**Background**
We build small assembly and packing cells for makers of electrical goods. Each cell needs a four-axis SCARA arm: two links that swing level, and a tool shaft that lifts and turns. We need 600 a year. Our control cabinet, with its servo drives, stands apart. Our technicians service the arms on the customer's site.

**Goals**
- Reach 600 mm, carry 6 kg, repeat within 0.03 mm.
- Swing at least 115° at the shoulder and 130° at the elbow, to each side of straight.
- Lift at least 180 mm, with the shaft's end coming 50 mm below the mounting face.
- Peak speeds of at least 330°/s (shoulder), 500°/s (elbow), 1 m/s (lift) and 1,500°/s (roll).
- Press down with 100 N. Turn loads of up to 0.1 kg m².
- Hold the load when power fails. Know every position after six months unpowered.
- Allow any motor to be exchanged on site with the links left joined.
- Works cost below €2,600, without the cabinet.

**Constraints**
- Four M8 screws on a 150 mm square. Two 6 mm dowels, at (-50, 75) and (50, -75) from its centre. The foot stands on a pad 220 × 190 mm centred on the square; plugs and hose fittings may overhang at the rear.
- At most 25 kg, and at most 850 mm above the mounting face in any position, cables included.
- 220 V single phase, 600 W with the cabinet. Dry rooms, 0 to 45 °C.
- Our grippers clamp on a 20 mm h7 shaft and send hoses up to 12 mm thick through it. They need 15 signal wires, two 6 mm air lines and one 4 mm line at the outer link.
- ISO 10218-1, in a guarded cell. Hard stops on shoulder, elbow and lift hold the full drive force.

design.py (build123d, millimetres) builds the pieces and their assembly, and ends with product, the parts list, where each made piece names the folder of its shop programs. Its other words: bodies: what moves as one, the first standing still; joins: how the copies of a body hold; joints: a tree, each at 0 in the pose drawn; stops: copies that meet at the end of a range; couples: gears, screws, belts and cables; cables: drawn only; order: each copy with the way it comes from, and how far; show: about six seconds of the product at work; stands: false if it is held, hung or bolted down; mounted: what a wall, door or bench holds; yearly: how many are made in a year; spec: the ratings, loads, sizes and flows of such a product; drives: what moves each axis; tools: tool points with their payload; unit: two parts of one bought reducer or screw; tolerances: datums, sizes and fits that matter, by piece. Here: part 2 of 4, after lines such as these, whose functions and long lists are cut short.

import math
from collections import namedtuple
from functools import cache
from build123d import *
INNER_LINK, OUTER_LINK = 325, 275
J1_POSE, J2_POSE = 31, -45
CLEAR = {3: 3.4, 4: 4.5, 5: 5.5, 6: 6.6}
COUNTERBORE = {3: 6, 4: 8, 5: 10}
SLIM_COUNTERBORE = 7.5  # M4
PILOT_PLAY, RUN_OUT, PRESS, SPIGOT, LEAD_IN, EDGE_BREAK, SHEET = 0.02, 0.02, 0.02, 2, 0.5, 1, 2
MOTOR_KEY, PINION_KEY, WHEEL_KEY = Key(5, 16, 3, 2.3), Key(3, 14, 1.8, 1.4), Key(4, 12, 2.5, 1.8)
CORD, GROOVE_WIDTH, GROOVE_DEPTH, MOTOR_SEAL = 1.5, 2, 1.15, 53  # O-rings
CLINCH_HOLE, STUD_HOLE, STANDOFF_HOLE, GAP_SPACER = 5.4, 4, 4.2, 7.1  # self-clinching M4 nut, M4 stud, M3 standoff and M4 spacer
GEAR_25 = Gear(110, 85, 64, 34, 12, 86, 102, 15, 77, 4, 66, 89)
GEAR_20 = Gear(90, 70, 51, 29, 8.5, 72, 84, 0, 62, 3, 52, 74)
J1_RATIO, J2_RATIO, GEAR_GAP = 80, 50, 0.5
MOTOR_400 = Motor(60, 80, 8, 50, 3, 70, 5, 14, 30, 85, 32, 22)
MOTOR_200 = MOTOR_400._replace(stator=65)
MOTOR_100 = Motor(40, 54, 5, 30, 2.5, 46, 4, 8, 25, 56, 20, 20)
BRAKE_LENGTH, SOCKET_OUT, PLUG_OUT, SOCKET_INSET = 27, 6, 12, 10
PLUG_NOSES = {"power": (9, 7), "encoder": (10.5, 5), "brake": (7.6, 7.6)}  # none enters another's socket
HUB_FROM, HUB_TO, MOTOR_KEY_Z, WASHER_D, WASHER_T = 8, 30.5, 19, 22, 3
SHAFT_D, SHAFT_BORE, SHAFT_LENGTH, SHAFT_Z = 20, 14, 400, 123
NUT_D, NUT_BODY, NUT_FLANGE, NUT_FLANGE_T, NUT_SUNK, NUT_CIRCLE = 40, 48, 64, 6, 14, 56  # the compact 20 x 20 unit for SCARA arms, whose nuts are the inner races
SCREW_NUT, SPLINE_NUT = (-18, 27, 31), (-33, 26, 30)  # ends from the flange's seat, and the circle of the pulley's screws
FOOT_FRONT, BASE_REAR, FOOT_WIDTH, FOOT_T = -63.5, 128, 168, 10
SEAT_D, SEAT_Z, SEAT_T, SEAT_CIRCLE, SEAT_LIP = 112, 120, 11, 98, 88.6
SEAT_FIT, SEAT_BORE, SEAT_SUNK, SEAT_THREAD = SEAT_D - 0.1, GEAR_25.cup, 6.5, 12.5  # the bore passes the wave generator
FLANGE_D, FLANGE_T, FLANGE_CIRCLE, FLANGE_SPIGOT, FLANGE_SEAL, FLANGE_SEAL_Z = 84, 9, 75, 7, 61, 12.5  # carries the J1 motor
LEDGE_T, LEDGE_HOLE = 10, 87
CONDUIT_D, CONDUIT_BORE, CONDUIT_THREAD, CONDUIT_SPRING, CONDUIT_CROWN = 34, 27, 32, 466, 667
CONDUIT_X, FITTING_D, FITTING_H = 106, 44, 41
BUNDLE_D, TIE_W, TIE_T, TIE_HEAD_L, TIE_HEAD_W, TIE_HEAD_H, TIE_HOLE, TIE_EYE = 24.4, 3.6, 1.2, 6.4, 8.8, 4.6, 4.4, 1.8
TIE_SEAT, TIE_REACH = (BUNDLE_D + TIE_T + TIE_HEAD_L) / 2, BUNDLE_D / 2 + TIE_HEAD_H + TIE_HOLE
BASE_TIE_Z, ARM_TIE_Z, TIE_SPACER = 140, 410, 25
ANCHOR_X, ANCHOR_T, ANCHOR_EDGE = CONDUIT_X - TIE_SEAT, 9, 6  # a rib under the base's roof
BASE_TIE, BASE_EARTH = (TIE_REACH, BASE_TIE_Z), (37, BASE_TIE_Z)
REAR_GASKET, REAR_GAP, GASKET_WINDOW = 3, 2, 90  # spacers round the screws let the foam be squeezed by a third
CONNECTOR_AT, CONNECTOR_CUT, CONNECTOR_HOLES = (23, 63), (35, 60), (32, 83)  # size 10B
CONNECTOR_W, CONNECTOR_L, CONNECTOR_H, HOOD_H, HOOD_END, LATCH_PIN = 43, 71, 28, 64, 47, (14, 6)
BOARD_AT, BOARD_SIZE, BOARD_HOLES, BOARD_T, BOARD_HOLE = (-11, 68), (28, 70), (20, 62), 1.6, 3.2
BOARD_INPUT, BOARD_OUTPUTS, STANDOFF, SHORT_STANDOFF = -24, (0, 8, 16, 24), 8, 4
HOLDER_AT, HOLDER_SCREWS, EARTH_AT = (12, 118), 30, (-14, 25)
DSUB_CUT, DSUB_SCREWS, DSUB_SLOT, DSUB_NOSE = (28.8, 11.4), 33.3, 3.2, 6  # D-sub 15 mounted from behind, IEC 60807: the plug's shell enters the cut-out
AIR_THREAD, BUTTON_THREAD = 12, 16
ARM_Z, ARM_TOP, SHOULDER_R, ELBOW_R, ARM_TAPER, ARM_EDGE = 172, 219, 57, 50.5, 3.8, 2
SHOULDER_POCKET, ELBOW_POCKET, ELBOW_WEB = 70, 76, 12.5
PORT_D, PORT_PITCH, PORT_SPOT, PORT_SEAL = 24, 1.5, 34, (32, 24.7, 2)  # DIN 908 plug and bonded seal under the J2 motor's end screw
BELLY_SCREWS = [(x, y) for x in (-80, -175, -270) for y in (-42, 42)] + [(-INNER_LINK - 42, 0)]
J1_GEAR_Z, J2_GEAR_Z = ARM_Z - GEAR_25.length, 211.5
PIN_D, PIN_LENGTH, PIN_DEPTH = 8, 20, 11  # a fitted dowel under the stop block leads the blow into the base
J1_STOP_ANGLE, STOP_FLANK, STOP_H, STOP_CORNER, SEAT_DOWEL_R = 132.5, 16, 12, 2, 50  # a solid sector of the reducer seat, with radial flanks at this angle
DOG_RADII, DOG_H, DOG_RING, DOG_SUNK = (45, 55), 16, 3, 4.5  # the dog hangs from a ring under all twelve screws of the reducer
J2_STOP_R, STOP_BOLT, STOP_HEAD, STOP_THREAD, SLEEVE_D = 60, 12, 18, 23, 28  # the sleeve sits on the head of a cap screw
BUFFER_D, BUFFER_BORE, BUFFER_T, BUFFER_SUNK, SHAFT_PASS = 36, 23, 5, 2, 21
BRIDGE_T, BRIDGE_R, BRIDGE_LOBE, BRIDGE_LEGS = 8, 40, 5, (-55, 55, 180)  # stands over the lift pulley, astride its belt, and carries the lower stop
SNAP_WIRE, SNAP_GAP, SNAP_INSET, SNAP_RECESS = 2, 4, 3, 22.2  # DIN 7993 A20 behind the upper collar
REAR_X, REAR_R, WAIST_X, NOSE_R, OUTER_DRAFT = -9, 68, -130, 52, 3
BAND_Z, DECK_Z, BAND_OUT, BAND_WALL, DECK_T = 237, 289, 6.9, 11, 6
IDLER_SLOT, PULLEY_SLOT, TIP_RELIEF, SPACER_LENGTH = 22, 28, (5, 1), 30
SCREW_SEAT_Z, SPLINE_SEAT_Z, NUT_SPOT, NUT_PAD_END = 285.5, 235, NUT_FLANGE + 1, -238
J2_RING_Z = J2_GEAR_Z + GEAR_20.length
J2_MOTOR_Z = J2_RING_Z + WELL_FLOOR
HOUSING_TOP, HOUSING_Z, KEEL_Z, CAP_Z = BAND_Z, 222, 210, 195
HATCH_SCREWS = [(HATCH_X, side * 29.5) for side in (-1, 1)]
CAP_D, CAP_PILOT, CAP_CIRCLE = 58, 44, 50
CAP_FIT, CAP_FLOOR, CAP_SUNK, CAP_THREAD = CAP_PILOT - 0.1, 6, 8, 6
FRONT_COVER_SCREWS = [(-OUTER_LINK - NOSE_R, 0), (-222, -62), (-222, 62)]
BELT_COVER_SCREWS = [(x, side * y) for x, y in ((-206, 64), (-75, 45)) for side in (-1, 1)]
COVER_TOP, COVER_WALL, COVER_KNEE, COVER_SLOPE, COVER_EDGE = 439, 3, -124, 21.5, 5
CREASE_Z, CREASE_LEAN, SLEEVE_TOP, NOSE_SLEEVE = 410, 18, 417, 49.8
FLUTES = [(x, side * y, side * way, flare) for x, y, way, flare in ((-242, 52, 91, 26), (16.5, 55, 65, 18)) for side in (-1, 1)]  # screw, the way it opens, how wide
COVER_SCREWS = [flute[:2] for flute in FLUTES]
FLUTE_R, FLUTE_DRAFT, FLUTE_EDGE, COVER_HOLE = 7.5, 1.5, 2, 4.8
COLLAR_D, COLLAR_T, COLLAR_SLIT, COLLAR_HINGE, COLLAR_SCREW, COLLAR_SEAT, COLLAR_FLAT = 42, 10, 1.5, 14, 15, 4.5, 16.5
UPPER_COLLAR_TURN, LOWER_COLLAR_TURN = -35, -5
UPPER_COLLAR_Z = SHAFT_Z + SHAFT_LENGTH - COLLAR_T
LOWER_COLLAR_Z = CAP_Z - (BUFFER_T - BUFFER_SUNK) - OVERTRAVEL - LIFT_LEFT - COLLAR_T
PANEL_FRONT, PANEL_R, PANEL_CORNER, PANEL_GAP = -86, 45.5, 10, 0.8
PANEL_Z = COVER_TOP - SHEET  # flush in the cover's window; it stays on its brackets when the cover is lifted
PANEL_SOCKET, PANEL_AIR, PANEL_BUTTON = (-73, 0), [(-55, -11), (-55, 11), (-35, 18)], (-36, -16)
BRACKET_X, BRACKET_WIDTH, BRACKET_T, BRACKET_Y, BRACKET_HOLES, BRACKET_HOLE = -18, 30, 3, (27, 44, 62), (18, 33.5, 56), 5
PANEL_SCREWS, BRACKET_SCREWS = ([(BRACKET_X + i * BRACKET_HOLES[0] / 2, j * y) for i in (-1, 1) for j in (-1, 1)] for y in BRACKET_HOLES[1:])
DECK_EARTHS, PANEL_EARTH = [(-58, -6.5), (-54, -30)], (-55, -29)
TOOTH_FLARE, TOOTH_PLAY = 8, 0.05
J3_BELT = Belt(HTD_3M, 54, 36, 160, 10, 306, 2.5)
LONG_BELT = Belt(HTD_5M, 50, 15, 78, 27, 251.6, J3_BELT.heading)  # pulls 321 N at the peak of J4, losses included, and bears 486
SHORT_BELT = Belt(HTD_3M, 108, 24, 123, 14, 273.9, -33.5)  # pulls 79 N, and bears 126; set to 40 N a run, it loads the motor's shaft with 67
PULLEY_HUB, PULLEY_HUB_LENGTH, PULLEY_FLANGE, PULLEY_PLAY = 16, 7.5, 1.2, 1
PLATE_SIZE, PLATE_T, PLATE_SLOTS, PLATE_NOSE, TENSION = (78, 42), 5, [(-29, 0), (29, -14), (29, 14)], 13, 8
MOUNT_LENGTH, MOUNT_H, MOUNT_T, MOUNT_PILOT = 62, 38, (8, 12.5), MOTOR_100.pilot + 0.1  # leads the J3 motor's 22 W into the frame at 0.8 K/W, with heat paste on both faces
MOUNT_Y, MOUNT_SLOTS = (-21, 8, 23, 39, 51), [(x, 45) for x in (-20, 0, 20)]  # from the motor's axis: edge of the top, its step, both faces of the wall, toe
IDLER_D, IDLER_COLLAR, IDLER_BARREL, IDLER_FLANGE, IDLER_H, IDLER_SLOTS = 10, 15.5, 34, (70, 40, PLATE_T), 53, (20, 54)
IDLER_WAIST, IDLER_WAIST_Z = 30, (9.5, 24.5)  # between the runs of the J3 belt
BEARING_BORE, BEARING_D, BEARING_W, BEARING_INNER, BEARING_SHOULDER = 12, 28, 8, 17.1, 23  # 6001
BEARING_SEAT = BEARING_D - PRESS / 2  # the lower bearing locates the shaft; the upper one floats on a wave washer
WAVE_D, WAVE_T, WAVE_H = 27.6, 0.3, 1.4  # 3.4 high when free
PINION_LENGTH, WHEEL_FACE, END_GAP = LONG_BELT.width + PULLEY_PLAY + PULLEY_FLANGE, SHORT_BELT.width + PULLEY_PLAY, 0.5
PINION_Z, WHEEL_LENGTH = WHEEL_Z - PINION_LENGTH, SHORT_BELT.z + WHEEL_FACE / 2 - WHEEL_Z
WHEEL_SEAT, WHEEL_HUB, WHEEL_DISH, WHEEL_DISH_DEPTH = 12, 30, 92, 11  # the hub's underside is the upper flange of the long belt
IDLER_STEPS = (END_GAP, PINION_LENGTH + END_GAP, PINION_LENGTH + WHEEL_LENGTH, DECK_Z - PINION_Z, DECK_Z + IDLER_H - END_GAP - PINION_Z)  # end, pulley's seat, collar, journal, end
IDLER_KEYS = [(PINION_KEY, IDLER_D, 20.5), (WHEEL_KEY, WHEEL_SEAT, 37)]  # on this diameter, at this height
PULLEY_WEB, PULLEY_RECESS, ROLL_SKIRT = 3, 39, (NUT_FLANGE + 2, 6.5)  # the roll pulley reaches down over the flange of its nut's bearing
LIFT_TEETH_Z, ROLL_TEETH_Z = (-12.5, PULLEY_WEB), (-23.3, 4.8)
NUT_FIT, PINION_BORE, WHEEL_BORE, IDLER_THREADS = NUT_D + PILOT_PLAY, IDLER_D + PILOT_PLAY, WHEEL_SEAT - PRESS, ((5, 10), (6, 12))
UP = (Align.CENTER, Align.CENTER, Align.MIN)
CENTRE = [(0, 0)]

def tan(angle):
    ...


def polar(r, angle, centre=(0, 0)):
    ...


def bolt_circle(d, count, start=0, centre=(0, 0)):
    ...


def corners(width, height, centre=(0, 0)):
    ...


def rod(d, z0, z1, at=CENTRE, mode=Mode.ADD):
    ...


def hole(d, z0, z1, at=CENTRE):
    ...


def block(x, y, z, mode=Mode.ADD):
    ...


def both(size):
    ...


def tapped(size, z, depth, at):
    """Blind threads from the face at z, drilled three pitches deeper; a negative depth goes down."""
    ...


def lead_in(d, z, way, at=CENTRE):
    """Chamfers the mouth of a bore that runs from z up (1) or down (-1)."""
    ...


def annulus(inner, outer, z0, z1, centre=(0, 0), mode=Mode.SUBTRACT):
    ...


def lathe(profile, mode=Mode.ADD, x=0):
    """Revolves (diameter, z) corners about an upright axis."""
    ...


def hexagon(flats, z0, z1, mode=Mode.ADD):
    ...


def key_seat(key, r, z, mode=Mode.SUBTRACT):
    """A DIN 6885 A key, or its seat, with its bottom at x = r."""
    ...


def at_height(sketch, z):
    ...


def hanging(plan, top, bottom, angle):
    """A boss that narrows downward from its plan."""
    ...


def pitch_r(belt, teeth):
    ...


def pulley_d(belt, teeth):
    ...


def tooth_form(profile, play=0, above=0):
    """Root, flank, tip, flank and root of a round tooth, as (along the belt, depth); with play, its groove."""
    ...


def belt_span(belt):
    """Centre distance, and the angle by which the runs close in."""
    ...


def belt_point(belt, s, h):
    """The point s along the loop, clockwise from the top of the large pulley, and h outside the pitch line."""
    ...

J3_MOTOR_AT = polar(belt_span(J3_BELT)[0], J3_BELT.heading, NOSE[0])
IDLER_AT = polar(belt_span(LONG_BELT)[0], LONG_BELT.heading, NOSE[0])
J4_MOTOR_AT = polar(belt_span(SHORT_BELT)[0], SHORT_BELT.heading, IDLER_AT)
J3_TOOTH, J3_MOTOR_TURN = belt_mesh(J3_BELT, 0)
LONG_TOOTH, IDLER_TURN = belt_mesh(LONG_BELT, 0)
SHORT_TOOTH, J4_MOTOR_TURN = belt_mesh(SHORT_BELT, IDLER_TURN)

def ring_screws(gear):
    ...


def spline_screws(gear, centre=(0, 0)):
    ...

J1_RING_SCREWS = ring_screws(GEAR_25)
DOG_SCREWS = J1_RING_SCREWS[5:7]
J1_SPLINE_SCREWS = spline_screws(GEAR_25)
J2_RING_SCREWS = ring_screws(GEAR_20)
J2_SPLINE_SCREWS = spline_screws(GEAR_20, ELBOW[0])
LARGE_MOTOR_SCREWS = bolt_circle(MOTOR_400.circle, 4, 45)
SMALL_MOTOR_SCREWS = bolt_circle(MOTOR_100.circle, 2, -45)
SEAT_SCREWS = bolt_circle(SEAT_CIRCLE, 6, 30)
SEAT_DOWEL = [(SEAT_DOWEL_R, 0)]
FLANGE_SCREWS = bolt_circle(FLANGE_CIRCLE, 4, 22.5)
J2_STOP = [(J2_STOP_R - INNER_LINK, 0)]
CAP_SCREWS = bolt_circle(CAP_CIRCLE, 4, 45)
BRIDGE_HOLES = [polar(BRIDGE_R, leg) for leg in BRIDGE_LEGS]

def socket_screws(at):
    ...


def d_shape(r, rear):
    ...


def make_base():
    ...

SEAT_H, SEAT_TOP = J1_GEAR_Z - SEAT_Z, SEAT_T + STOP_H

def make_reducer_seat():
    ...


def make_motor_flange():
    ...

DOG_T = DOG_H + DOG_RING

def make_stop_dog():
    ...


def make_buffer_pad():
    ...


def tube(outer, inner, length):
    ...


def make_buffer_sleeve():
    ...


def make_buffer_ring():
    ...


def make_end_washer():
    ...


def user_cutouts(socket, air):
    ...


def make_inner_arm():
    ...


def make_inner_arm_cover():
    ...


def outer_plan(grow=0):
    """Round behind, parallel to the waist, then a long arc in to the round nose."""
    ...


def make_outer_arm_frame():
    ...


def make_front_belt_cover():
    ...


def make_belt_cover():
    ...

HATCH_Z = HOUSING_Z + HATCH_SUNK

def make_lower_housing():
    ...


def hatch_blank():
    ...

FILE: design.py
def make_pinion_cover():
    with BuildPart() as cover:
        extrude(hatch_blank(), SHEET)
    return cover.part


CAP_H = KEEL_Z - CAP_Z


def make_nose_cap():
    with BuildPart() as cap:
        rod(CAP_D, 0, CAP_H)
        rod(CAP_FIT, CAP_H, CAP_H + SPIGOT)
        rims = cap.edges().filter_by(GeomType.CIRCLE).sort_by(Axis.Z)
        chamfer([rims[0], rims[-1]], LEAD_IN)
        hole(NUT_D + 1, CAP_FLOOR, CAP_H + SPIGOT)
        hole(SHAFT_PASS, 0, CAP_FLOOR)
        hole(BUFFER_D, 0, BUFFER_SUNK)
        hole(CLEAR[3], 0, CAP_H, CAP_SCREWS)
        hole(COUNTERBORE[3], 0, CAP_SUNK, CAP_SCREWS)
    return cap.part


def panel_plan(grow=0):
    with BuildSketch() as plan:
        with Locations(Pos(REAR_X, 0) * Rot(0, 0, 180)):
            add(d_shape(PANEL_R + grow, REAR_X - PANEL_FRONT + grow))
        fillet(plan.vertices().group_by(Axis.X)[0], PANEL_CORNER + grow)
    return plan.sketch


def flute(x, y, way, flare, inset):
    """The hollow over a cover screw, which widens upward."""
    z0, z1 = DECK_Z + COVER_WALL - 2 * inset, COVER_TOP + 1
    r = FLUTE_R + inset + (z1 - DECK_Z - COVER_WALL) * tan(FLUTE_DRAFT)
    a, b = (polar(r, way + side * (90 + flare), (x, y)) for side in (-1, 1))
    with BuildSketch() as mouth:
        with BuildLine():
            ThreePointArc(b, polar(r, way + 180, (x, y)), a)
            Polyline(a, polar(30, way - flare, a), polar(30, way + flare, b), b)
        make_face()
    return hanging(mouth.sketch, z1, z0, FLUTE_DRAFT)


@cache
def cover_body(inset=0):
    """The cover's outside, or with its wall as inset the room inside."""
    top = COVER_TOP - inset
    knee = COVER_KNEE + inset * tan(COVER_SLOPE / 2)
    crease = REAR_R - inset - (CREASE_Z - DECK_Z) * tan(OUTER_DRAFT)
    with BuildPart() as body:
        extrude(at_height(outer_plan(-inset), DECK_Z), COVER_TOP + 5 - DECK_Z, taper=OUTER_DRAFT)
        with BuildSketch(Plane.XZ) as side_view:
            Polygon((100, DECK_Z - 1), (100, top), (knee, top), (knee - 220, top - 220 * tan(COVER_SLOPE)), (knee - 220, DECK_Z - 1), align=None)
            fillet([v for v in side_view.vertices() if abs(v.X - knee) < 0.01], 50 - inset)
        extrude(amount=100, both=True, mode=Mode.INTERSECT)
        with BuildSketch(Plane.YZ):  # the shoulders lean in
            low, high = crease + 20 * tan(CREASE_LEAN), crease - 40 * tan(CREASE_LEAN)
            Polygon((-low, DECK_Z - 1), (low, DECK_Z - 1), (low, CREASE_Z - 20), (high, CREASE_Z + 40), (-high, CREASE_Z + 40), (-low, CREASE_Z - 20), align=None)
        extrude(amount=400, both=True, mode=Mode.INTERSECT)
        roof = [e for f in body.faces() if f.normal_at().Z > 0.8 for e in f.edges()]
        fillet([e for e in roof if sum(e.is_same(other) for other in roof) == 1], COVER_EDGE - inset)
        for place in FLUTES:
            add(flute(*place, inset), mode=Mode.SUBTRACT)
        if not inset:
            upright = [e for e in body.edges() if e.length > 40 and abs(e.tangent_at(0.5).Z) > 0.9]
            fillet([e for e in upright if any(1.3 * FLUTE_R < math.dist(tuple(e.center())[:2], at) < 3 * FLUTE_R and abs(e.center().Y) > abs(at[1]) - 3 for at in COVER_SCREWS)], FLUTE_EDGE)
        with Locations((-OUTER_LINK, 0, SLEEVE_TOP - 70)):
            r = NOSE_SLEEVE / 2 - inset
            Cone(r + 70 * tan(0.6), r, 70, align=UP)
    return body.part


def cover_room():
    """The inside, with the window that passes the user panel and the conduit."""
    with BuildPart() as room:
        add(cover_body(COVER_WALL))
        extrude(at_height(panel_plan(PANEL_GAP), COVER_TOP - COVER_WALL), COVER_WALL, taper=1)
        rod(COVER_HOLE, DECK_Z, DECK_Z + COVER_WALL, COVER_SCREWS)
    return room.part


def make_cover():
    with BuildPart() as cover:
        add(cover_body())
        add(cover_room(), mode=Mode.SUBTRACT)
    return cover.part


def user_blank():
    with BuildSketch() as blank:
        add(panel_plan())
        add(user_cutouts(PANEL_SOCKET, PANEL_AIR), mode=Mode.SUBTRACT)
        for d, at in ((CONDUIT_THREAD + 0.5, CENTRE), (BUTTON_THREAD + 0.4, [PANEL_BUTTON]), (CLEAR[4], PANEL_SCREWS)):
            with Locations(*at):
                Circle(d / 2, mode=Mode.SUBTRACT)
    return blank.sketch


def make_user_panel():
    with BuildPart() as panel:
        extrude(user_blank(), SHEET)
        hole(STUD_HOLE, 0, SHEET, [PANEL_EARTH])
    return panel.part


BRACKET_H, BRACKET_TIE = PANEL_Z - DECK_Z, (BRACKET_X + TIE_REACH, ARM_TIE_Z - DECK_Z)


def make_panel_bracket():
    (tip, web, toe), t = BRACKET_Y, BRACKET_T
    with BuildPart() as bracket:
        with BuildSketch(Plane.YZ) as section:
            Polygon((web - t, 0), (toe, 0), (toe, t), (web, t), (web, BRACKET_H), (tip, BRACKET_H), (tip, BRACKET_H - t), (web - t, BRACKET_H - t), align=None)
            for points, r in ((((web, t), (web - t, BRACKET_H - t)), t), (((web - t, 0), (web, BRACKET_H)), 2 * t)):
                fillet([v for v in section.vertices() if any(math.dist((v.X, v.Y), p) < 0.01 for p in points)], r)
        extrude(amount=BRACKET_WIDTH / 2, both=True)
        hole(CLINCH_HOLE, BRACKET_H - t, BRACKET_H, [(x, BRACKET_HOLES[1]) for x in both(BRACKET_HOLES[0])])
        hole(BRACKET_HOLE, 0, t, [(x, BRACKET_HOLES[2]) for x in both(BRACKET_HOLES[0])])
        with BuildSketch(Plane.XZ.offset(-web)):
            with Locations(BRACKET_TIE):
                Circle(CLEAR[4] / 2)
        extrude(amount=t, mode=Mode.SUBTRACT)
    return bracket.part


# ==== Lift and roll

@cache
def toothed_section(belt, count):
    """A pulley's rim with its round HTD grooves."""
    r = pulley_d(belt, count) / 2
    mouth, flank, floor, far_flank, far_mouth = [(r - depth, u) for u, depth in tooth_form(belt.profile, TOOTH_PLAY, 0.3)]
    with BuildSketch(mode=Mode.PRIVATE) as groove:
        with BuildLine():
            Polyline(far_flank, far_mouth, mouth, flank)
            ThreePointArc(flank, floor, far_flank)
        make_face()
    with BuildSketch() as section:
        Circle(r)
        with PolarLocations(0, count):
            add(groove.sketch, mode=Mode.SUBTRACT)
    return section.sketch


def toothed(belt, count, z0, z1):
    extrude(at_height(toothed_section(belt, count), z0), z1 - z0, dir=(0, 0, 1))


def tooth_lead_in(belt, count, z):
    """Chamfers the upper ends of the teeth, over which the belt goes on."""
    d = pulley_d(belt, count)
    lathe([(d - 4 * EDGE_BREAK, z + EDGE_BREAK), (d + 2 * EDGE_BREAK, z - 2 * EDGE_BREAK), (d + 2 * EDGE_BREAK, z + EDGE_BREAK)], Mode.SUBTRACT)


def keyed_bore(bore, shaft, key, length):
    hole(bore, 0, length)
    lead_in(bore, length, -1)
    block((0, shaft / 2 + key.hub), both(key.width), (0, length), Mode.SUBTRACT)


def pulley_screws(nut):
    return bolt_circle(nut[2], 4, 45)


def nut_pulley(belt, teeth_z, nut):
    """Sits like a cap on the end of a ball nut, which is at z = 0."""
    toothed(belt, belt.large, *teeth_z)
    hole(NUT_FIT, teeth_z[0], 0)
    hole(SHAFT_PASS, 0, PULLEY_WEB)
    hole(CLEAR[4], 0, PULLEY_WEB, pulley_screws(nut))


def make_lift_pulley():
    with BuildPart() as pulley:
        nut_pulley(J3_BELT, LIFT_TEETH_Z, SCREW_NUT)
        lead_in(NUT_FIT, LIFT_TEETH_Z[0], 1)
    return pulley.part


def make_roll_pulley():
    (low, top), (skirt, depth) = ROLL_TEETH_Z, ROLL_SKIRT
    with BuildPart() as pulley:
        nut_pulley(LONG_BELT, ROLL_TEETH_Z, SPLINE_NUT)
        hole(skirt, low, low + depth)
        lead_in(NUT_FIT, low + depth, 1)
        hole(PULLEY_RECESS, PULLEY_WEB, top)
        tooth_lead_in(LONG_BELT, LONG_BELT.large, top)
    return pulley.part


def make_intermediate_pulley():
    with BuildPart() as pulley:
        toothed(SHORT_BELT, SHORT_BELT.large, WHEEL_LENGTH - WHEEL_FACE, WHEEL_LENGTH)
        rod(WHEEL_HUB, 0, WHEEL_LENGTH)
        annulus(WHEEL_HUB, WHEEL_DISH, WHEEL_LENGTH - WHEEL_DISH_DEPTH, WHEEL_LENGTH)
        keyed_bore(WHEEL_BORE, WHEEL_SEAT, WHEEL_KEY, WHEEL_LENGTH)
    return pulley.part


def make_intermediate_shaft():
    low, seat_z, collar_z, journal_z, top = IDLER_STEPS
    with BuildPart() as shaft:
        rod(WHEEL_SEAT, seat_z, collar_z)
        chamfer(shaft.edges().sort_by(Axis.Z)[0], LEAD_IN)
        rod(IDLER_D, low, seat_z)
        rod(IDLER_COLLAR, collar_z, journal_z)
        rod(BEARING_BORE, journal_z, top)
        rims = shaft.edges().filter_by(GeomType.CIRCLE).sort_by(Axis.Z)
        chamfer([rims[0], rims[-1]], LEAD_IN)
        for key, d, z in IDLER_KEYS:
            key_seat(key, d / 2 - key.shaft, z)
        for (size, depth), z, way in zip(IDLER_THREADS, (low, top), (1, -1)):
            tapped(size, z, way * depth, CENTRE)
    return shaft.part


WAVE_Z = IDLER_H - BEARING_W - WAVE_H


def make_bearing_housing():
    d, width, thick = IDLER_FLANGE
    with BuildPart() as housing:
        rod(d, 0, thick)
        block(both(width), both(d), (0, thick), Mode.INTERSECT)
        rod(IDLER_BARREL, thick, IDLER_H)
        annulus(IDLER_WAIST, d, *IDLER_WAIST_Z)
        hole(BEARING_SHOULDER, 0, IDLER_H)
        hole(BEARING_SEAT, 0, BEARING_W)
        lead_in(BEARING_SEAT, 0, 1)
        hole(BEARING_D, WAVE_Z, IDLER_H)
        lead_in(BEARING_D, IDLER_H, -1)
        with BuildSketch():
            with Locations(*corners(*IDLER_SLOTS)):
                SlotCenterToCenter(TENSION, CLEAR[4])
        extrude(amount=thick, mode=Mode.SUBTRACT)
    return housing.part


BEARING_SPACER, BEARING_WASHER = (IDLER_COLLAR, BEARING_BORE + 0.2, IDLER_H - 2 * BEARING_W), (IDLER_COLLAR, CLEAR[6], WASHER_T)


def make_bearing_washer():
    return tube(*BEARING_WASHER)


def make_bearing_spacer():
    return tube(*BEARING_SPACER)


def bridge_blank():
    """A ring under the buffer, with three tapered legs."""
    with BuildSketch() as blank:
        Circle(BUFFER_D / 2 + 4)
        with Locations(*[Rot(0, 0, leg) for leg in BRIDGE_LEGS]):
            Polygon((0, -BUFFER_D / 2), (BRIDGE_R, -BRIDGE_LOBE), (BRIDGE_R + BRIDGE_LOBE, -BRIDGE_LOBE), (BRIDGE_R + BRIDGE_LOBE, BRIDGE_LOBE), (BRIDGE_R, BRIDGE_LOBE), (0, BUFFER_D / 2), align=None)
        fillet([v for v in blank.vertices() if math.hypot(v.X, v.Y) > BRIDGE_R + BRIDGE_LOBE], 3)
        Circle(BUFFER_BORE / 2, mode=Mode.SUBTRACT)
    return blank.sketch


def make_stop_bridge():
    with BuildPart() as bridge:
        extrude(bridge_blank(), BRIDGE_T)
        hole(CLEAR[4], 0, BRIDGE_T, BRIDGE_HOLES)
    return bridge.part


def motor_plate_blank():
    with BuildSketch() as blank:
        Rectangle(*PLATE_SIZE)
        chamfer(blank.vertices().group_by(Axis.X)[0], PLATE_NOSE)  # passes the flange of the bearing housing
        fillet(blank.vertices(), 4)
        Circle(MOTOR_100.pilot / 2 + 0.15, mode=Mode.SUBTRACT)
        with Locations(*PLATE_SLOTS):
            SlotCenterToCenter(TENSION, CLEAR[4], mode=Mode.SUBTRACT)
    return blank.sketch


def make_motor_plate():
    with BuildPart() as plate:
        extrude(motor_plate_blank(), PLATE_T)
        hole(4, 0, PLATE_T, SMALL_MOTOR_SCREWS)
    return plate.part


def mount_plan():
    with BuildSketch() as plan:
        with Locations((0, (MOUNT_Y[0] + MOUNT_Y[-1]) / 2)):
            RectangleRounded(MOUNT_LENGTH, MOUNT_Y[-1] - MOUNT_Y[0], 4)
    return plan.sketch


def make_motor_mount():
    """A thick wall between a foot and a top that reaches over the pulley; the top's thin half leaves the set screws free."""
    edge, middle, inner, outer, toe = MOUNT_Y
    with BuildPart() as mount:
        extrude(mount_plan(), MOUNT_H)
        for y, thick in zip((middle, inner), MOUNT_T):
            block(both(MOUNT_LENGTH), (edge, y), (0, MOUNT_H - thick), Mode.SUBTRACT)
        block(both(MOUNT_LENGTH), (outer, toe), (PLATE_T, MOUNT_H), Mode.SUBTRACT)
        hole(MOUNT_PILOT, 0, MOUNT_H)
        lead_in(MOUNT_PILOT, MOUNT_H, -1)
        hole(4, 0, MOUNT_H, SMALL_MOTOR_SCREWS)
        with BuildSketch():
            with Locations(*MOUNT_SLOTS):
                SlotCenterToCenter(TENSION, CLEAR[4])
        extrude(amount=PLATE_T, mode=Mode.SUBTRACT)
    return mount.part


SNAP_Z = COLLAR_T - SNAP_INSET - SNAP_WIRE / 2


def collar(upper):
    with BuildPart() as ring:
        rod(COLLAR_D, 0, COLLAR_T)
        chamfer(ring.edges().filter_by(GeomType.CIRCLE), LEAD_IN)
        hole(SHAFT_D, 0, COLLAR_T)
        lead_in(SHAFT_D, 0, 1)
        block((-COLLAR_HINGE, COLLAR_D), both(COLLAR_SLIT), (0, COLLAR_T), Mode.SUBTRACT)
        for d, start, length in ((4, 0, -COLLAR_D), (CLEAR[4], 0, COLLAR_D), (SLIM_COUNTERBORE, COLLAR_SEAT, COLLAR_D)):
            with BuildSketch(Plane.XZ.offset(-start)):
                with Locations((COLLAR_SCREW, COLLAR_T / 2)):
                    Circle(d / 2)
            extrude(amount=-length, mode=Mode.SUBTRACT)
        if upper:
            hole(SNAP_RECESS, SNAP_Z, COLLAR_T)  # hoops the snap ring in its groove
        else:
            lead_in(SHAFT_D, COLLAR_T, -1)
            block(both(COLLAR_D), (-COLLAR_D, -COLLAR_FLAT), (0, COLLAR_T), Mode.SUBTRACT)
    return ring.part


def make_upper_collar():
    return collar(upper=True)


def make_lower_collar():
    return collar(upper=False)


# ==== Bought: reducers and motors

def circular_spline(gear):
    """With the inner ring of the crossed roller bearing."""
    race = gear.spline + 1
    with BuildPart() as spline:
        lathe([(gear.cup, 0), (gear.spline - 1, 0), (gear.spline - 0.02, 0.5), (gear.spline - 0.02, gear.step + GEAR_GAP), (race, gear.step + GEAR_GAP), (race, gear.length - 5),
               (gear.cup + 2, gear.length - 5), (gear.cup + 2, gear.step), (gear.cup, gear.step)])
        hole(gear.screw, 0, 11, spline_screws(gear))
    return spline.part


def flexspline(gear, ring_hole):
    """The hat with the outer ring of the crossed roller bearing."""
    brim, race = gear.length - 3, gear.spline + 1.06
    with BuildPart() as hat:
        lathe([(gear.cup - 1.1, 1), (gear.cup - 0.1, 1), (gear.cup - 0.1, brim - 0.6), (race, brim - 0.6), (race, gear.step + GEAR_GAP), (gear.ring, gear.step + GEAR_GAP), (gear.ring, gear.length),
               (gear.recess, gear.length), (gear.recess, brim), (gear.cup - 1.1, brim)])
        hole(ring_hole, 0, gear.length, ring_screws(gear))
    return hat.part


def wave_generator(gear, cam):
    """Drawn from the motor's face; its cam and thin bearing lie between the heights given."""
    with BuildPart() as generator:  # its hub is an Oldham coupling
        rod(30, HUB_FROM, max(HUB_TO, cam[0]))
        rod(gear.cup - 1.2, *cam)
        hole(WASHER_D + 2, HUB_TO, HUB_TO + 12)
        hole(MOTOR_400.shaft + 0.02, 0, HUB_TO)
        block((0, MOTOR_400.shaft / 2 + MOTOR_KEY.hub), both(MOTOR_KEY.width), (0, HUB_TO), Mode.SUBTRACT)
    return generator.part


def motor_section(motor):
    with BuildSketch() as section:
        Rectangle(motor.side, motor.side)
        Circle(motor.corner / 2, mode=Mode.INTERSECT)
        with PolarLocations(motor.circle / 2 + 5, 4, 45):  # room for the flange's screws
            SlotCenterToCenter(10, COUNTERBORE[motor.screw] + 0.5, mode=Mode.SUBTRACT)
    return section.sketch


def plug_nose(kind, x, z, mode):
    """A nose that points to -x, keyed by one cut corner."""
    width, height = PLUG_NOSES[kind]
    half, (low, high) = width / 2 + PRESS * (mode == Mode.ADD), both(height)
    with BuildSketch(Plane.YZ.offset(x)) as nose:
        with Locations((0, z)):
            Polygon((-half, low), (half, low), (half, high - 2), (half - 2, high), (-half, high), align=None)
    extrude(nose.sketch, 5, dir=(-1, 0, 0), mode=mode)


def motor_socket(kind, motor, z):
    block((motor.side / 2 - 1, motor.side / 2 + SOCKET_OUT), both(13), (z - 5.5, z + 5.5))
    plug_nose(kind, motor.side / 2 + SOCKET_OUT, z, Mode.SUBTRACT)


def motor_stator(motor, screws):
    with BuildPart() as stator:
        with BuildSketch():
            Rectangle(motor.side, motor.side)
            Circle(motor.corner / 2, mode=Mode.INTERSECT)
        extrude(amount=-motor.flange)
        extrude(motor_section(motor), -motor.stator)
        lathe([(0, 0), (motor.pilot - 0.02, 0), (motor.pilot - 0.02, motor.spigot - 0.5), (motor.pilot - 1, motor.spigot), (0, motor.spigot)])
        hole(CLEAR[motor.screw], -motor.flange, 0, screws)
        hole(motor.magnet + 1, -motor.stator + 12, -14)
        hole(motor.shaft + 3.06, -motor.stator, motor.spigot)
        motor_socket("power", motor, SOCKET_INSET - motor.stator)
    return stator.part


def motor_rotor(motor):
    with BuildPart() as rotor:
        rod(motor.shaft + 3, -motor.stator, HUB_FROM if motor.shaft > 10 else motor.spigot)
        rod(motor.magnet, -motor.stator + 12.1, -14.1)
        rod(motor.shaft, 0, motor.reach)
        rod(6, -motor.stator - 12, 0)
        if motor.shaft > 10:
            key_seat(MOTOR_KEY, motor.shaft / 2 - MOTOR_KEY.shaft, MOTOR_KEY_Z)
            hole(5, motor.reach - 12, motor.reach)
        else:
            block((motor.shaft / 2 - 0.5, motor.shaft), both(motor.shaft), (4, motor.reach), Mode.SUBTRACT)
    return rotor.part


def motor_end(kind, motor, length):
    """An encoder or a brake, behind the stator."""
    with BuildPart() as end:
        extrude(motor_section(motor), -length)
        hole(6.2, -13, 0)
        motor_socket(kind, motor, SOCKET_INSET - length)
    return end.part


def motor_plug(kind):
    with BuildPart() as plug:
        block((0, PLUG_OUT), both(13), both(11))
        fillet(plug.edges().filter_by(Axis.X), 2)
        plug_nose(kind, 0, 0, Mode.ADD)
    return plug.part


def make_key(size):
    with BuildPart() as key:
        key_seat(size, 0, 0, Mode.ADD)
    return key.part


# ==== Bought: ball screw spline, belts, bearings

def make_shaft():
    """The tool end is 20 h7, with a 1 mm flat and a conical mark."""
    with BuildPart() as shaft:
        rod(SHAFT_D, 0, SHAFT_LENGTH)
        chamfer(shaft.edges().filter_by(GeomType.CIRCLE), LEAD_IN)
        hole(SHAFT_BORE, 0, SHAFT_LENGTH)
        block(both(SHAFT_D), (SHAFT_D / 2 - 1, SHAFT_D), (10, 20), Mode.SUBTRACT)
        with Locations(Rot(0, 0, -50) * Pos(SHAFT_D / 2, 0, 14) * Rot(0, -90, 0)):
            Cone(2, 0, 2, align=UP, mode=Mode.SUBTRACT)
        with Locations((0, 0, SHAFT_LENGTH - SNAP_INSET)):
            Torus(SHAFT_D / 2 + 0.1, SNAP_WIRE / 2 + 0.1, mode=Mode.SUBTRACT)
    return shaft.part


def make_snap_ring():
    gap = math.degrees(2 * math.asin(SNAP_GAP / SHAFT_D))
    with BuildPart() as ring:
        Torus(SHAFT_D / 2, SNAP_WIRE / 2, major_angle=360 - gap, rotation=(0, 0, gap / 2))
    return ring.part


def make_wave_washer():
    """Three waves, at their working height."""
    rise = (WAVE_H - WAVE_T) / 2
    rims = [Edge.make_spline([(*polar(d / 2, turn), rise + polar(rise, 3 * turn)[0]) for turn in range(0, 360, 10)], periodic=True) for d in (BEARING_SHOULDER, WAVE_D)]
    with BuildPart() as washer:
        extrude(Face.make_surface_from_curves(*rims), WAVE_T, dir=(0, 0, 1))
    return washer.part


def make_nut_bearing():
    with BuildPart() as ring:
        rod(NUT_FLANGE, 0, NUT_FLANGE_T)
        rod(NUT_BODY - 0.02, -NUT_SUNK, 0)
        hole(NUT_D + 0.06, -NUT_SUNK, NUT_FLANGE_T)
        hole(NUT_D + 4.06, -6.05, 2.05)
        hole(CLEAR[4], 0, NUT_FLANGE_T, bolt_circle(NUT_CIRCLE, 6))
    return ring.part


def ball_nut(nut):
    with BuildPart() as body:
        rod(NUT_D, nut[0], nut[1])
        rod(NUT_D + 4, -6, 2)  # race of the support bearing
        hole(SHAFT_D + 0.06, nut[0], nut[1])
        hole(4, nut[1], nut[1] - 8, pulley_screws(nut))
    return body.part


def timing_belt(belt, first):
    (span, lean), profile = belt_span(belt), belt.profile
    r1, r2 = (pitch_r(belt, count) + profile.back for count in (belt.large, belt.small))
    (ax, ay), (bx, by) = polar(r1, 90 - math.degrees(lean)), polar(r2, 90 - math.degrees(lean), (span, 0))
    teeth = [[belt_point(belt, first + k * profile.pitch + u, -profile.land - depth) for u, depth in tooth_form(profile)] for k in range(belt.teeth)]
    inside = [edge for (root, flank, tip, far_flank, far_root), following in zip(teeth, teeth[1:] + teeth[:1])
              for edge in (Edge.make_line(root, flank), Edge.make_three_point_arc(flank, tip, far_flank), Edge.make_line(far_flank, far_root), Edge.make_line(far_root, following[0]))]
    with BuildPart() as loop:
        with BuildLine() as back:
            Line((ax, ay), (bx, by))
            ThreePointArc((bx, by), (span + r2, 0), (bx, -by))
            Line((bx, -by), (ax, -ay))
            ThreePointArc((ax, -ay), (-r1, 0), (ax, ay))
        extrude(Face(back.wire(), [Wire(inside)]), belt.width, dir=(0, 0, 1))
    return loop.part


SET_SCREWS = [Rot(0, 0, turn) * Pos(r, 0, PULLEY_HUB_LENGTH / 2) * Rot(0, 90, 0) for turn, r in ((0, 7.5), (90, 8))]  # the first bears on the flat


def flanged(belt, z, flanges=2):
    """The small pulley's teeth with their flanges, from z up; gives the height of its top."""
    z0, z1 = z + PULLEY_FLANGE, z + PULLEY_FLANGE + belt.width + PULLEY_PLAY
    toothed(belt, belt.small, z0, z1)
    for low in (z, z1)[:flanges]:
        rod(round(pulley_d(belt, belt.small) + 1.15 * belt.profile.pitch), low, low + PULLEY_FLANGE)
    return z1 + (flanges - 1) * PULLEY_FLANGE


def motor_pulley(belt):
    with BuildPart() as pulley:
        rod(PULLEY_HUB, 0, PULLEY_HUB_LENGTH)
        top = flanged(belt, PULLEY_HUB_LENGTH)
        hole(MOTOR_100.shaft + 0.02, 0, top)
        with Locations(*SET_SCREWS):
            Cylinder(2, 10, mode=Mode.SUBTRACT)
    return pulley.part


def make_pinion():
    """With a flange below only, so that it enters its belt end on."""
    with BuildPart() as pinion:
        top = flanged(LONG_BELT, 0, 1)
        tooth_lead_in(LONG_BELT, LONG_BELT.small, top)
        keyed_bore(PINION_BORE, IDLER_D, PINION_KEY, top)
    return pinion.part


def make_o_ring(bore):
    with BuildPart() as ring:
        Torus((bore + CORD) / 2, CORD / 2)
    return ring.part


# ==== Bought: fasteners

def cap_screw(d, length):
    head, key = {3: (5.5, 2.5), 4: (7, 3), 5: (8.5, 4), 6: (10, 5), 12: (STOP_HEAD, 10)}[d]
    with BuildPart() as screw:
        lathe([(0, -length), (0.8 * d, -length), (d, 0.1 * d - length), (d, 0), (head, 0), (head, 0.9 * d), (0.9 * head, d), (0, d)])
        hexagon(key, 0.45 * d, d, Mode.SUBTRACT)
    return screw.part


def button_screw(d, length):
    head, key = {3: (5.7, 2), 4: (7.6, 2.5)}[d]
    with BuildPart() as screw:
        lathe([(0, -length), (0.8 * d, -length), (d, 0.1 * d - length), (d, 0), (head, 0), (head, 0.08 * d), (0.8 * head, 0.35 * d), (0.45 * head, 0.55 * d), (0, 0.55 * d)])
        hexagon(key, 0.15 * d, d, Mode.SUBTRACT)
    return screw.part


def make_set_screw():
    with BuildPart() as screw:
        lathe([(0, -4), (3.1, -4), (4, -3.5), (4, 0), (0, 0)])
        hexagon(2, -1.5, 0, Mode.SUBTRACT)
    return screw.part


PORT_THREAD = 14


def make_screw_plug():
    """DIN 908."""
    with BuildPart() as plug:
        core, neck = PORT_D - 1.6 * PORT_PITCH, -1.5 * PORT_PITCH
        lathe([(0, -PORT_THREAD), (PORT_D - 2, -PORT_THREAD), (PORT_D, 1 - PORT_THREAD), (PORT_D, neck), (core, neck), (core, 0), (29, 0), (29, 3.5), (28, 4), (0, 4)])
        hexagon(12, -3.5, 4, Mode.SUBTRACT)
    return plug.part


def dowel(d, length):
    with BuildPart() as pin:
        rod(d, 0, length)
        chamfer(pin.edges().filter_by(GeomType.CIRCLE), d / 10)
    return pin.part


def panel_nut(thread, flats, thick):
    with BuildPart() as nut:
        hexagon(flats, 0, thick)
        hole(thread, 0, thick)
    return nut.part


def make_clinch_nut():
    with BuildPart() as nut:
        lathe([(4, -0.9), (CLINCH_HOLE, -0.9), (CLINCH_HOLE, 0), (7.9, 0), (7.9, 2), (4, 2)])
    return nut.part

def make_earth_stud():
    with BuildPart() as stud:
        lathe([(0, 0), (STUD_HOLE, 0), (STUD_HOLE, 7.5), (3.1, 8), (0, 8)])
    return stud.part


def make_lock_nut():
    """M4, with a nylon insert."""
    with BuildPart() as nut:
        add(panel_nut(4, 7, 3.2))
        lathe([(4, 3.2), (6.6, 3.2), (5.6, 5), (4, 5)])
    return nut.part


def make_cable_tie():
    """Closed round a bundle along y; the back of its eye faces -x."""
    r = BUNDLE_D / 2
    with BuildPart() as tie:
        with Locations((-r - TIE_T / 2, 0, -r - TIE_HEAD_H / 2)):
            Box(TIE_HEAD_L, TIE_HEAD_W, TIE_HEAD_H)
            fillet(tie.edges().filter_by(Axis.Z), TIE_HEAD_L / 5)
            fillet(tie.faces().sort_by(Axis.Z)[0].edges(), TIE_T / 3)
            Box(TIE_T * 2, TIE_W + 0.6, TIE_HEAD_H, mode=Mode.SUBTRACT)  # the slot for the tail
            Box(TIE_T, TIE_W, TIE_HEAD_H)  # the tail, cut flush
        with BuildSketch(Plane.XZ):
            Circle(r + TIE_T)
            with Locations((-(r + TIE_T) / 2, -(r + TIE_T) / 2)):
                Rectangle(r + TIE_T, r + TIE_T)
            Circle(r, mode=Mode.SUBTRACT)
            with Locations((-r / 2, -r / 2)):
                Rectangle(r, r, mode=Mode.SUBTRACT)
        extrude(amount=TIE_W / 2, both=True)
        with BuildSketch(Plane((-TIE_SEAT, 0, -TIE_REACH), (0, 1, 0), (1, 0, 0))):  # the screw eye
            Circle(TIE_HOLE)
            with Locations((0, TIE_HOLE / 2 + 0.5)):
                Rectangle(1.4 * TIE_HOLE, TIE_HOLE + 1)
            Circle(TIE_HOLE / 2, mode=Mode.SUBTRACT)
        extrude(amount=TIE_EYE)
    return tie.part


# ==== Bought: electrical and air parts; each has the panel's face at z = 0

def make_base_fitting():
    with BuildPart() as fitting:
        rod(FITTING_D, 0, FITTING_H)
        fillet(fitting.edges().sort_by(Axis.Z)[-1], 4)
        rod(CONDUIT_THREAD, -9, 0)
        hole(CONDUIT_BORE, -9, FITTING_H)
        hole(CONDUIT_D + 0.5, 12, FITTING_H)
    return fitting.part


ARM_FITTING_H, ARM_FITTING_HEX = 35, 15


def make_arm_fitting():
    with BuildPart() as fitting:
        hexagon(40, 0, ARM_FITTING_HEX)
        rod(45, ARM_FITTING_HEX, ARM_FITTING_H)
        rod(CONDUIT_THREAD, -10, 0)
        hole(CONDUIT_BORE, -10, ARM_FITTING_H)
        hole(CONDUIT_D + 0.5, 12, ARM_FITTING_H)
    return fitting.part


AIR_INSIDE = 15


def air_fitting(hose):
    with BuildPart() as fitting:
        hexagon(14, 0, 2.5)
        lathe([(0, -AIR_INSIDE), (10, -AIR_INSIDE), (10, -9), (AIR_THREAD, -9), (AIR_THREAD, 0), (11.5, 0), (11.5, 5), (10.5, 6.5), (hose + 1.6, 8), (hose + 1.6, 9.3), (10.5, 9.3), (10.5, 10.5), (0, 10.5)])
        hole(hose + 0.1, -AIR_INSIDE, 10.5)
    return fitting.part


def make_brake_button():
    with BuildPart() as button:
        lathe([(0, -22), (14, -22), (14, -10), (BUTTON_THREAD, -10), (BUTTON_THREAD, 0), (18, 0), (18, 5), (15, 5), (15, 8), (14, 8.5), (0, 8.5)])
    return button.part


def make_user_socket():
    """D-sub 15, behind the panel."""
    with BuildPart() as socket:
        with BuildSketch(Plane.XY.offset(-SHEET)):
            RectangleRounded(12.5, 39.2, 1)
        extrude(amount=-4)
        with BuildSketch(Plane.XY.offset(-SHEET)):
            Trapezoid(24.6, 7.8, 80, rotation=90)
        extrude(amount=DSUB_NOSE)
        block(both(10), both(27), (-SHEET - 11, -SHEET))
        hole(3, -SHEET - 4, -SHEET, socket_screws((0, 0)))
        hole(1.1, -SHEET, DSUB_NOSE - SHEET, [(1.4, 2.74 * (k - 3)) for k in range(7)] + [(-1.4, 2.74 * (k - 3.5)) for k in range(8)])
    return socket.part


def make_jack_screw():
    with BuildPart() as screw:
        hexagon(5, 0, DSUB_NOSE - SHEET)
        rod(3, -6, 0)
        hole(2.5, 1, DSUB_NOSE - SHEET)
    return screw.part


INSERT_INSIDE, LATCH_PIVOT, CONNECTOR_FLANGE = 16, 14, 6


def make_connector_housing():
    with BuildPart() as housing:
        with BuildSketch():
            RectangleRounded(CONNECTOR_W, CONNECTOR_HOLES[1] + 10, 4)
        extrude(amount=CONNECTOR_FLANGE)
        with BuildSketch():
            RectangleRounded(CONNECTOR_W, CONNECTOR_L, 3)
        extrude(amount=CONNECTOR_H)
        with BuildSketch(Plane.XY.offset(-INSERT_INSIDE)):  # the insert with its contacts
            RectangleRounded(CONNECTOR_CUT[0] - 1, CONNECTOR_CUT[1] - 3, 2)
        extrude(amount=INSERT_INSIDE + CONNECTOR_H + 8)
        hole(CLEAR[4], 0, CONNECTOR_FLANGE, corners(*CONNECTOR_HOLES))
        latch_pins(LATCH_PIVOT)
    return housing.part


def latch_pins(z, d=4):
    with Locations(*[Pos(0, v, z) * Rot(0, 90, 0) for v in both(2 * LATCH_PIN[0])]):
        Cylinder(d / 2, CONNECTOR_W + 3.4)


def make_connector_hood():
    with BuildPart() as hood:
        with BuildSketch(Plane.YZ):
            half = CONNECTOR_L / 2
            Polygon((-half, 0), (half, 0), (half, 28), (HOOD_END / 2, HOOD_H), (-HOOD_END / 2, HOOD_H), (-half, 28), align=None)
        extrude(amount=CONNECTOR_W / 2, both=True)
        latch_pins(LATCH_PIN[1])
        block(both(CONNECTOR_CUT[0] - 0.9), both(CONNECTOR_CUT[1] - 2.9), (0, 30), Mode.SUBTRACT)
        hole(25, 30, HOOD_H)
    return hood.part


def make_connector_latch():
    v, pin, side, bar = LATCH_PIN[0], CONNECTOR_H + LATCH_PIN[1], CONNECTOR_W / 2 + 0.2, CONNECTOR_L / 2 + 0.4
    with BuildPart() as latch:
        with BuildSketch(Plane.YZ) as cheek:
            Polygon((v - 4, 9), (v + 4, 9), (v + 11, 17), (bar + 1.5, 18), (bar + 1.5, 26), (v + 12, 27), (v + 7, pin + 3), (v, pin + 5.5), (v - 4.5, pin + 3), (v - 4.5, pin), (v, pin), (v + 1, 24), (v - 4, 19), align=None)
            with Locations((v, LATCH_PIVOT), (v, pin)):
                Circle(2.03, mode=Mode.SUBTRACT)
        extrude(amount=side + 1.5, both=True)
        block((-side, side), (0, bar), (0, 50), Mode.SUBTRACT)
    return latch.part


def make_cable_gland():
    with BuildPart() as gland:
        rod(25, -8, 0)
        hexagon(33, 0, 4)
        lathe([(0, 4), (26, 4), (26, 14), (0, 14)])
        rod(29, 14, 33)
        fillet(gland.edges().sort_by(Axis.Z)[-1], 5)
        hexagon(29.5, 14, 21)
        hole(17, -8, 33)
    return gland.part


CELL_D, CELL_LENGTH, CELL_Z, HOLDER_FLOOR, HOLDER_WIDTH, HOLDER_H = 14.3, 50.3, 11, 2, 17, 13.5


def make_battery_holder():
    with BuildPart() as holder:
        block(both(CELL_LENGTH + 6), both(HOLDER_WIDTH), (0, HOLDER_H))
        with Locations(Pos(0, 0, CELL_Z) * Rot(0, 90, 0)):  # the cradle closes a little over the cell
            Cylinder(CELL_D / 2 + 0.02, CELL_LENGTH, mode=Mode.SUBTRACT)
        for d, z in ((CLEAR[3], 0), (6.5, HOLDER_FLOOR)):
            hole(d, z, HOLDER_H, [(u, 0) for u in both(HOLDER_SCREWS)])
    return holder.part


def make_cell():
    with BuildPart() as cell:
        rod(CELL_D, 0, CELL_LENGTH - 1.2)
        rod(5.1, 0, CELL_LENGTH)
    return cell.part


def make_earth_terminal():
    with BuildPart() as terminal:
        rod(8, 0, 0.8)
        block((0, 8), both(4), (0, 0.8))
        block((6, 16), both(4.4), (0, 4.4))
        hole(4.3, 0, 0.8)
    return terminal.part


# ==== Places

BASE = Location()
INNER = Rot(0, 0, J1_POSE)
J2_AXIS = INNER * Pos(-INNER_LINK, 0, 0)
OUTER = J2_AXIS * Rot(0, 0, J2_POSE)
QUILL = OUTER * Pos(-OUTER_LINK, 0, 0)
DOWN = Rot(180, 0, 0)
REAR = Plane((BASE_REAR + REAR_GAP, 0, 0), x_dir=(0, 1, 0), z_dir=(1, 0, 0)).location
CONNECTOR = REAR * Pos(*CONNECTOR_AT, SHEET)
BOARD = REAR * Pos(*BOARD_AT, SHEET - STANDOFF) * DOWN
HOLDER = REAR * Pos(*HOLDER_AT, SHEET - SHORT_STANDOFF) * DOWN
ANCHOR = REAR * Pos(0, 0, ANCHOR_X - BASE_REAR - REAR_GAP)
ARM_TIE = OUTER * Pos(0, 0, ARM_TIE_Z) * Rot(0, 0, 90)
TIE_POST = ARM_TIE * Pos(-TIE_SEAT, TIE_REACH, 0) * Rot(0, 90, 0)
EARTHS = [OUTER * Pos(*DECK_EARTHS[0], DECK_Z) * Rot(0, 0, 90), OUTER * Pos(*DECK_EARTHS[1], DECK_Z) * Rot(0, 0, -90), ANCHOR * Pos(*BASE_EARTH) * Rot(0, 0, -90),  # three screws,
          OUTER * Pos(*PANEL_EARTH, PANEL_Z) * Rot(0, 0, 215) * DOWN, REAR * Pos(*EARTH_AT) * DOWN]  # two studs
PANEL_TOP = PANEL_Z + SHEET
J1_MOTOR = Pos(0, 0, SEAT_Z - FLANGE_T)
J2_MOTOR = OUTER * Pos(0, 0, J2_MOTOR_Z) * Rot(0, 0, 180) * DOWN
J3_MOUNT, J4_PLATE = (OUTER * Pos(*at, DECK_Z) for at in (J3_MOTOR_AT, J4_MOTOR_AT))
J3_MOTOR = J3_MOUNT * Pos(0, 0, MOUNT_H) * Rot(0, 0, 180) * DOWN  # its plugs face the nose, away from the user panel's hoses
J4_MOTOR = J4_PLATE * Pos(0, 0, PLATE_T) * DOWN
J3_TURNED, J4_TURNED = OUTER * Pos(*J3_MOTOR_AT) * Rot(0, 0, J3_MOTOR_TURN), OUTER * Pos(*J4_MOTOR_AT) * Rot(0, 0, J4_MOTOR_TURN)
J3_PULLEY, J4_PULLEY = (turned * Pos(0, 0, belt.z + (belt.width + PULLEY_PLAY) / 2 + PULLEY_FLANGE + PULLEY_HUB_LENGTH) * DOWN  # each hub faces its motor
                        for turned, belt in ((J3_TURNED, J3_BELT), (J4_TURNED, SHORT_BELT)))
IDLER = OUTER * Pos(*IDLER_AT) * Rot(0, 0, IDLER_TURN)
LIFT_NUT_TOP, ROLL_NUT_TOP = SCREW_SEAT_Z + SCREW_NUT[1], SPLINE_SEAT_Z + SPLINE_NUT[1]
UPPER_COLLAR = QUILL * Pos(0, 0, UPPER_COLLAR_Z) * Rot(0, 0, UPPER_COLLAR_TURN)
LOWER_COLLAR = QUILL * Pos(0, 0, LOWER_COLLAR_Z) * Rot(0, 0, LOWER_COLLAR_TURN)
CLAMP_SCREW = Pos(COLLAR_SCREW, COLLAR_SEAT, COLLAR_T / 2) * Rot(-90, 0, 0)
DOG_Z = J1_GEAR_Z + GEAR_25.step + GEAR_GAP - DOG_T
PADS = [Rot(0, 0, side * STOP_FLANK) * Pos(DOG_RADII[0], 0, SEAT_Z + SEAT_T + STOP_H / 2) * Rot(90 - 90 * side, 0, 0) for side in (-1, 1)]
PORT = J2_AXIS * Pos(0, 0, J2_GEAR_Z - ELBOW_WEB) * DOWN


def plug_place(frame, motor, behind):
    return frame * Pos(motor.side / 2 + SOCKET_OUT, 0, SOCKET_INSET - motor.stator - behind)


PLUGS = {
    "J1 power": plug_place(J1_MOTOR, MOTOR_400, 0), "J1 encoder": plug_place(J1_MOTOR, MOTOR_400, MOTOR_400.encoder),
    "J2 power": plug_place(J2_MOTOR, MOTOR_200, 0), "J2 encoder": plug_place(J2_MOTOR, MOTOR_200, MOTOR_200.encoder),
    **{f"J{n} {kind}": plug_place(motor, MOTOR_100, behind) for n, motor in ((3, J3_MOTOR), (4, J4_MOTOR))
       for kind, behind in (("power", 0), ("brake", BRAKE_LENGTH), ("encoder", BRAKE_LENGTH + MOTOR_100.encoder))},
}


def plugs(kind):
    return [name for name in PLUGS if name.endswith(kind)]


def put(piece, frame, at, z, turn=Location()):
    return [frame * Pos(x, y, z) * turn * piece for x, y in at]


def belt_place(belt, at):
    return OUTER * Pos(*at, belt.z - belt.width / 2) * Rot(0, 0, belt.heading)


if __name__ == "__main__":
    washer, key, m5x12, m4x10, m3x20 = make_end_washer(), make_key(MOTOR_KEY), cap_screw(5, 12), cap_screw(4, 10), cap_screw(3, 20)
    buffer, bracket, m4x20, m4x45 = make_buffer_ring(), make_panel_bracket(), cap_screw(4, 20), cap_screw(4, 45)
    large_encoder, small_encoder = (motor_end("encoder", motor, motor.encoder) for motor in (MOTOR_400, MOTOR_100))
    small_stator, small_rotor, brake = motor_stator(MOTOR_100, bolt_circle(MOTOR_100.circle, 2, 45)), motor_rotor(MOTOR_100), motor_end("brake", MOTOR_100, BRAKE_LENGTH)
    nut_bearing, nut_screw, slot_washer, slot_screw = make_nut_bearing(), button_screw(4, 16), tube(9, 4.3, 0.8), cap_screw(4, 12)
    air_4, air_6, air_nut, socket, jack = air_fitting(4), air_fitting(6), panel_nut(AIR_THREAD, 14, 3), make_user_socket(), make_jack_screw()
    set_screw, terminal, latch, cell, m3x8 = make_set_screw(), make_earth_terminal(), make_connector_latch(), make_cell(), button_screw(3, 8)
    tie, spacer, clinch_nut, spring_washer, m5x16, panel_screw = make_cable_tie(), tube(8, 4.3, SPACER_LENGTH), make_clinch_nut(), tube(7.6, 4.1, 0.9), cap_screw(5, 16), button_screw(4, 10)
    plug, bearings = {kind: motor_plug(kind) for kind in PLUG_NOSES}, (DECK_Z, DECK_Z + IDLER_H - BEARING_W)
    pinion_key, wheel_key = (IDLER * Pos(d / 2 - size.shaft, 0, PINION_Z + z) * make_key(size) for size, d, z in IDLER_KEYS)
    assembly = Compound(children=[
        BASE * make_base(),  # Base-1
        Pos(0, 0, SEAT_Z) * make_reducer_seat(),  # Reducer seat-1
        *put(cap_screw(5, 20), BASE, SEAT_SCREWS, SEAT_Z - LEDGE_T, DOWN),  # Seat screw
        Pos(0, 0, J1_GEAR_Z) * circular_spline(GEAR_25),  # J1 circular spline-1
        INNER * Pos(0, 0, J1_GEAR_Z) * flexspline(GEAR_25, CLEAR[4]),  # J1 flexspline-1
        J1_MOTOR * wave_generator(GEAR_25, (FLANGE_T + SEAT_H + 1, FLANGE_T + SEAT_H + 11)),  # J1 wave generator-1
        *put(m4x20, BASE, J1_SPLINE_SCREWS, SEAT_Z + SEAT_SUNK, DOWN),  # J1 spline screw
        Pos(0, 0, J1_GEAR_Z - GROOVE_DEPTH / 2) * make_o_ring(GEAR_25.spline_seal),  # J1 spline O-ring-1
        Pos(0, 0, ARM_Z + GROOVE_DEPTH / 2) * make_o_ring(GEAR_25.ring_seal),  # J1 arm O-ring-1
        J1_MOTOR * make_motor_flange(),  # Motor flange-1
        J1_MOTOR * Pos(0, 0, FLANGE_SEAL_Z) * make_o_ring(FLANGE_SEAL),  # Flange O-ring-1
        *put(m4x20, J1_MOTOR, FLANGE_SCREWS, 0, DOWN),  # Flange screw
        J1_MOTOR * motor_stator(MOTOR_400, LARGE_MOTOR_SCREWS),  # J1 motor stator-1
        J1_MOTOR * motor_rotor(MOTOR_400),  # J1 motor rotor-1
        J1_MOTOR * Pos(0, 0, -MOTOR_400.stator) * large_encoder,  # J1 encoder-1
        *put(m5x16, J1_MOTOR, LARGE_MOTOR_SCREWS, -MOTOR_400.flange, DOWN),  # J1 motor screw
        *[motor * Pos(0, 0, GROOVE_DEPTH / 2) * make_o_ring(MOTOR_SEAL) for motor in (J1_MOTOR, J2_MOTOR)],  # Motor O-ring
        *[motor * Pos(MOTOR_400.shaft / 2 - MOTOR_KEY.shaft, 0, MOTOR_KEY_Z) * key for motor in (J1_MOTOR, J2_MOTOR)],  # Motor key
        *[motor * Pos(0, 0, HUB_TO) * washer for motor in (J1_MOTOR, J2_MOTOR)],  # End washer
        *[motor * Pos(0, 0, HUB_TO + WASHER_T) * m5x12 for motor in (J1_MOTOR, J2_MOTOR)],  # End screw, thread lock
        *put(dowel(PIN_D, PIN_LENGTH), BASE, SEAT_DOWEL, SEAT_Z - PIN_LENGTH / 2),  # Seat dowel
        *[place * make_buffer_pad() for place in PADS],  # Buffer pad

        INNER * make_inner_arm(),  # Inner arm-1
        INNER * Pos(0, 0, DOG_Z) * make_stop_dog(),  # Stop dog-1
        *put(cap_screw(4, 35), INNER, [p for p in J1_RING_SCREWS if p not in DOG_SCREWS], DOG_Z + DOG_H, DOWN),  # J1 ring screw
        *put(m4x45, INNER, DOG_SCREWS, DOG_Z + DOG_SUNK, DOWN),  # Dog screw
        INNER * Pos(0, 0, ARM_Z) * make_inner_arm_cover(),  # Inner arm cover-1
        *put(m3x8, INNER, BELLY_SCREWS, ARM_Z, DOWN),  # Sheet screw
        *put(cap_screw(STOP_BOLT, 20), INNER, J2_STOP, ARM_TOP),  # Stop bolt
        *put(make_buffer_sleeve(), INNER, J2_STOP, ARM_TOP),  # Buffer sleeve
        PORT * tube(*PORT_SEAL),  # Plug seal-1
        PORT * Pos(0, 0, PORT_SEAL[2]) * make_screw_plug(),  # Screw plug-1

        J2_AXIS * Pos(0, 0, J2_GEAR_Z) * circular_spline(GEAR_20),  # J2 circular spline-1
        OUTER * Pos(0, 0, J2_GEAR_Z) * flexspline(GEAR_20, GEAR_20.screw),  # J2 flexspline-1
        J2_MOTOR * wave_generator(GEAR_20, (J2_MOTOR_Z - J2_GEAR_Z - 8.5, J2_MOTOR_Z - J2_GEAR_Z - 1)),  # J2 wave generator-1
        *put(m3x20, INNER, J2_SPLINE_SCREWS, J2_GEAR_Z - ELBOW_WEB, DOWN),  # J2 spline screw
        *put(m3x20, OUTER, J2_RING_SCREWS, J2_MOTOR_Z),  # J2 ring screw
        J2_AXIS * Pos(0, 0, J2_GEAR_Z - GROOVE_DEPTH / 2) * make_o_ring(GEAR_20.spline_seal),  # J2 spline O-ring-1
        OUTER * Pos(0, 0, J2_RING_Z + GROOVE_DEPTH / 2) * make_o_ring(GEAR_20.ring_seal),  # J2 arm O-ring-1
        J2_MOTOR * motor_stator(MOTOR_200, LARGE_MOTOR_SCREWS),  # J2 motor stator-1
        J2_MOTOR * motor_rotor(MOTOR_200),  # J2 motor rotor-1
        J2_MOTOR * Pos(0, 0, -MOTOR_200.stator) * large_encoder,  # J2 encoder-1
        *put(m5x16, J2_MOTOR, LARGE_MOTOR_SCREWS, -MOTOR_200.flange, DOWN),  # J2 motor screw

        OUTER * make_outer_arm_frame(),  # Outer arm frame-1
        OUTER * Pos(0, 0, BAND_Z - SHEET) * make_front_belt_cover(),  # Front belt cover-1
        OUTER * Pos(0, 0, BAND_Z - SHEET) * make_belt_cover(),  # Belt cover-1
        *put(m3x8, OUTER, FRONT_COVER_SCREWS + BELT_COVER_SCREWS, BAND_Z - SHEET, DOWN),  # Sheet screw
        OUTER * make_lower_housing(),  # Lower housing-1
        OUTER * Pos(0, 0, HATCH_Z - SHEET) * make_pinion_cover(),  # Pinion cover-1
        *put(m3x8, OUTER, HATCH_SCREWS, HATCH_Z - SHEET, DOWN),  # Sheet screw
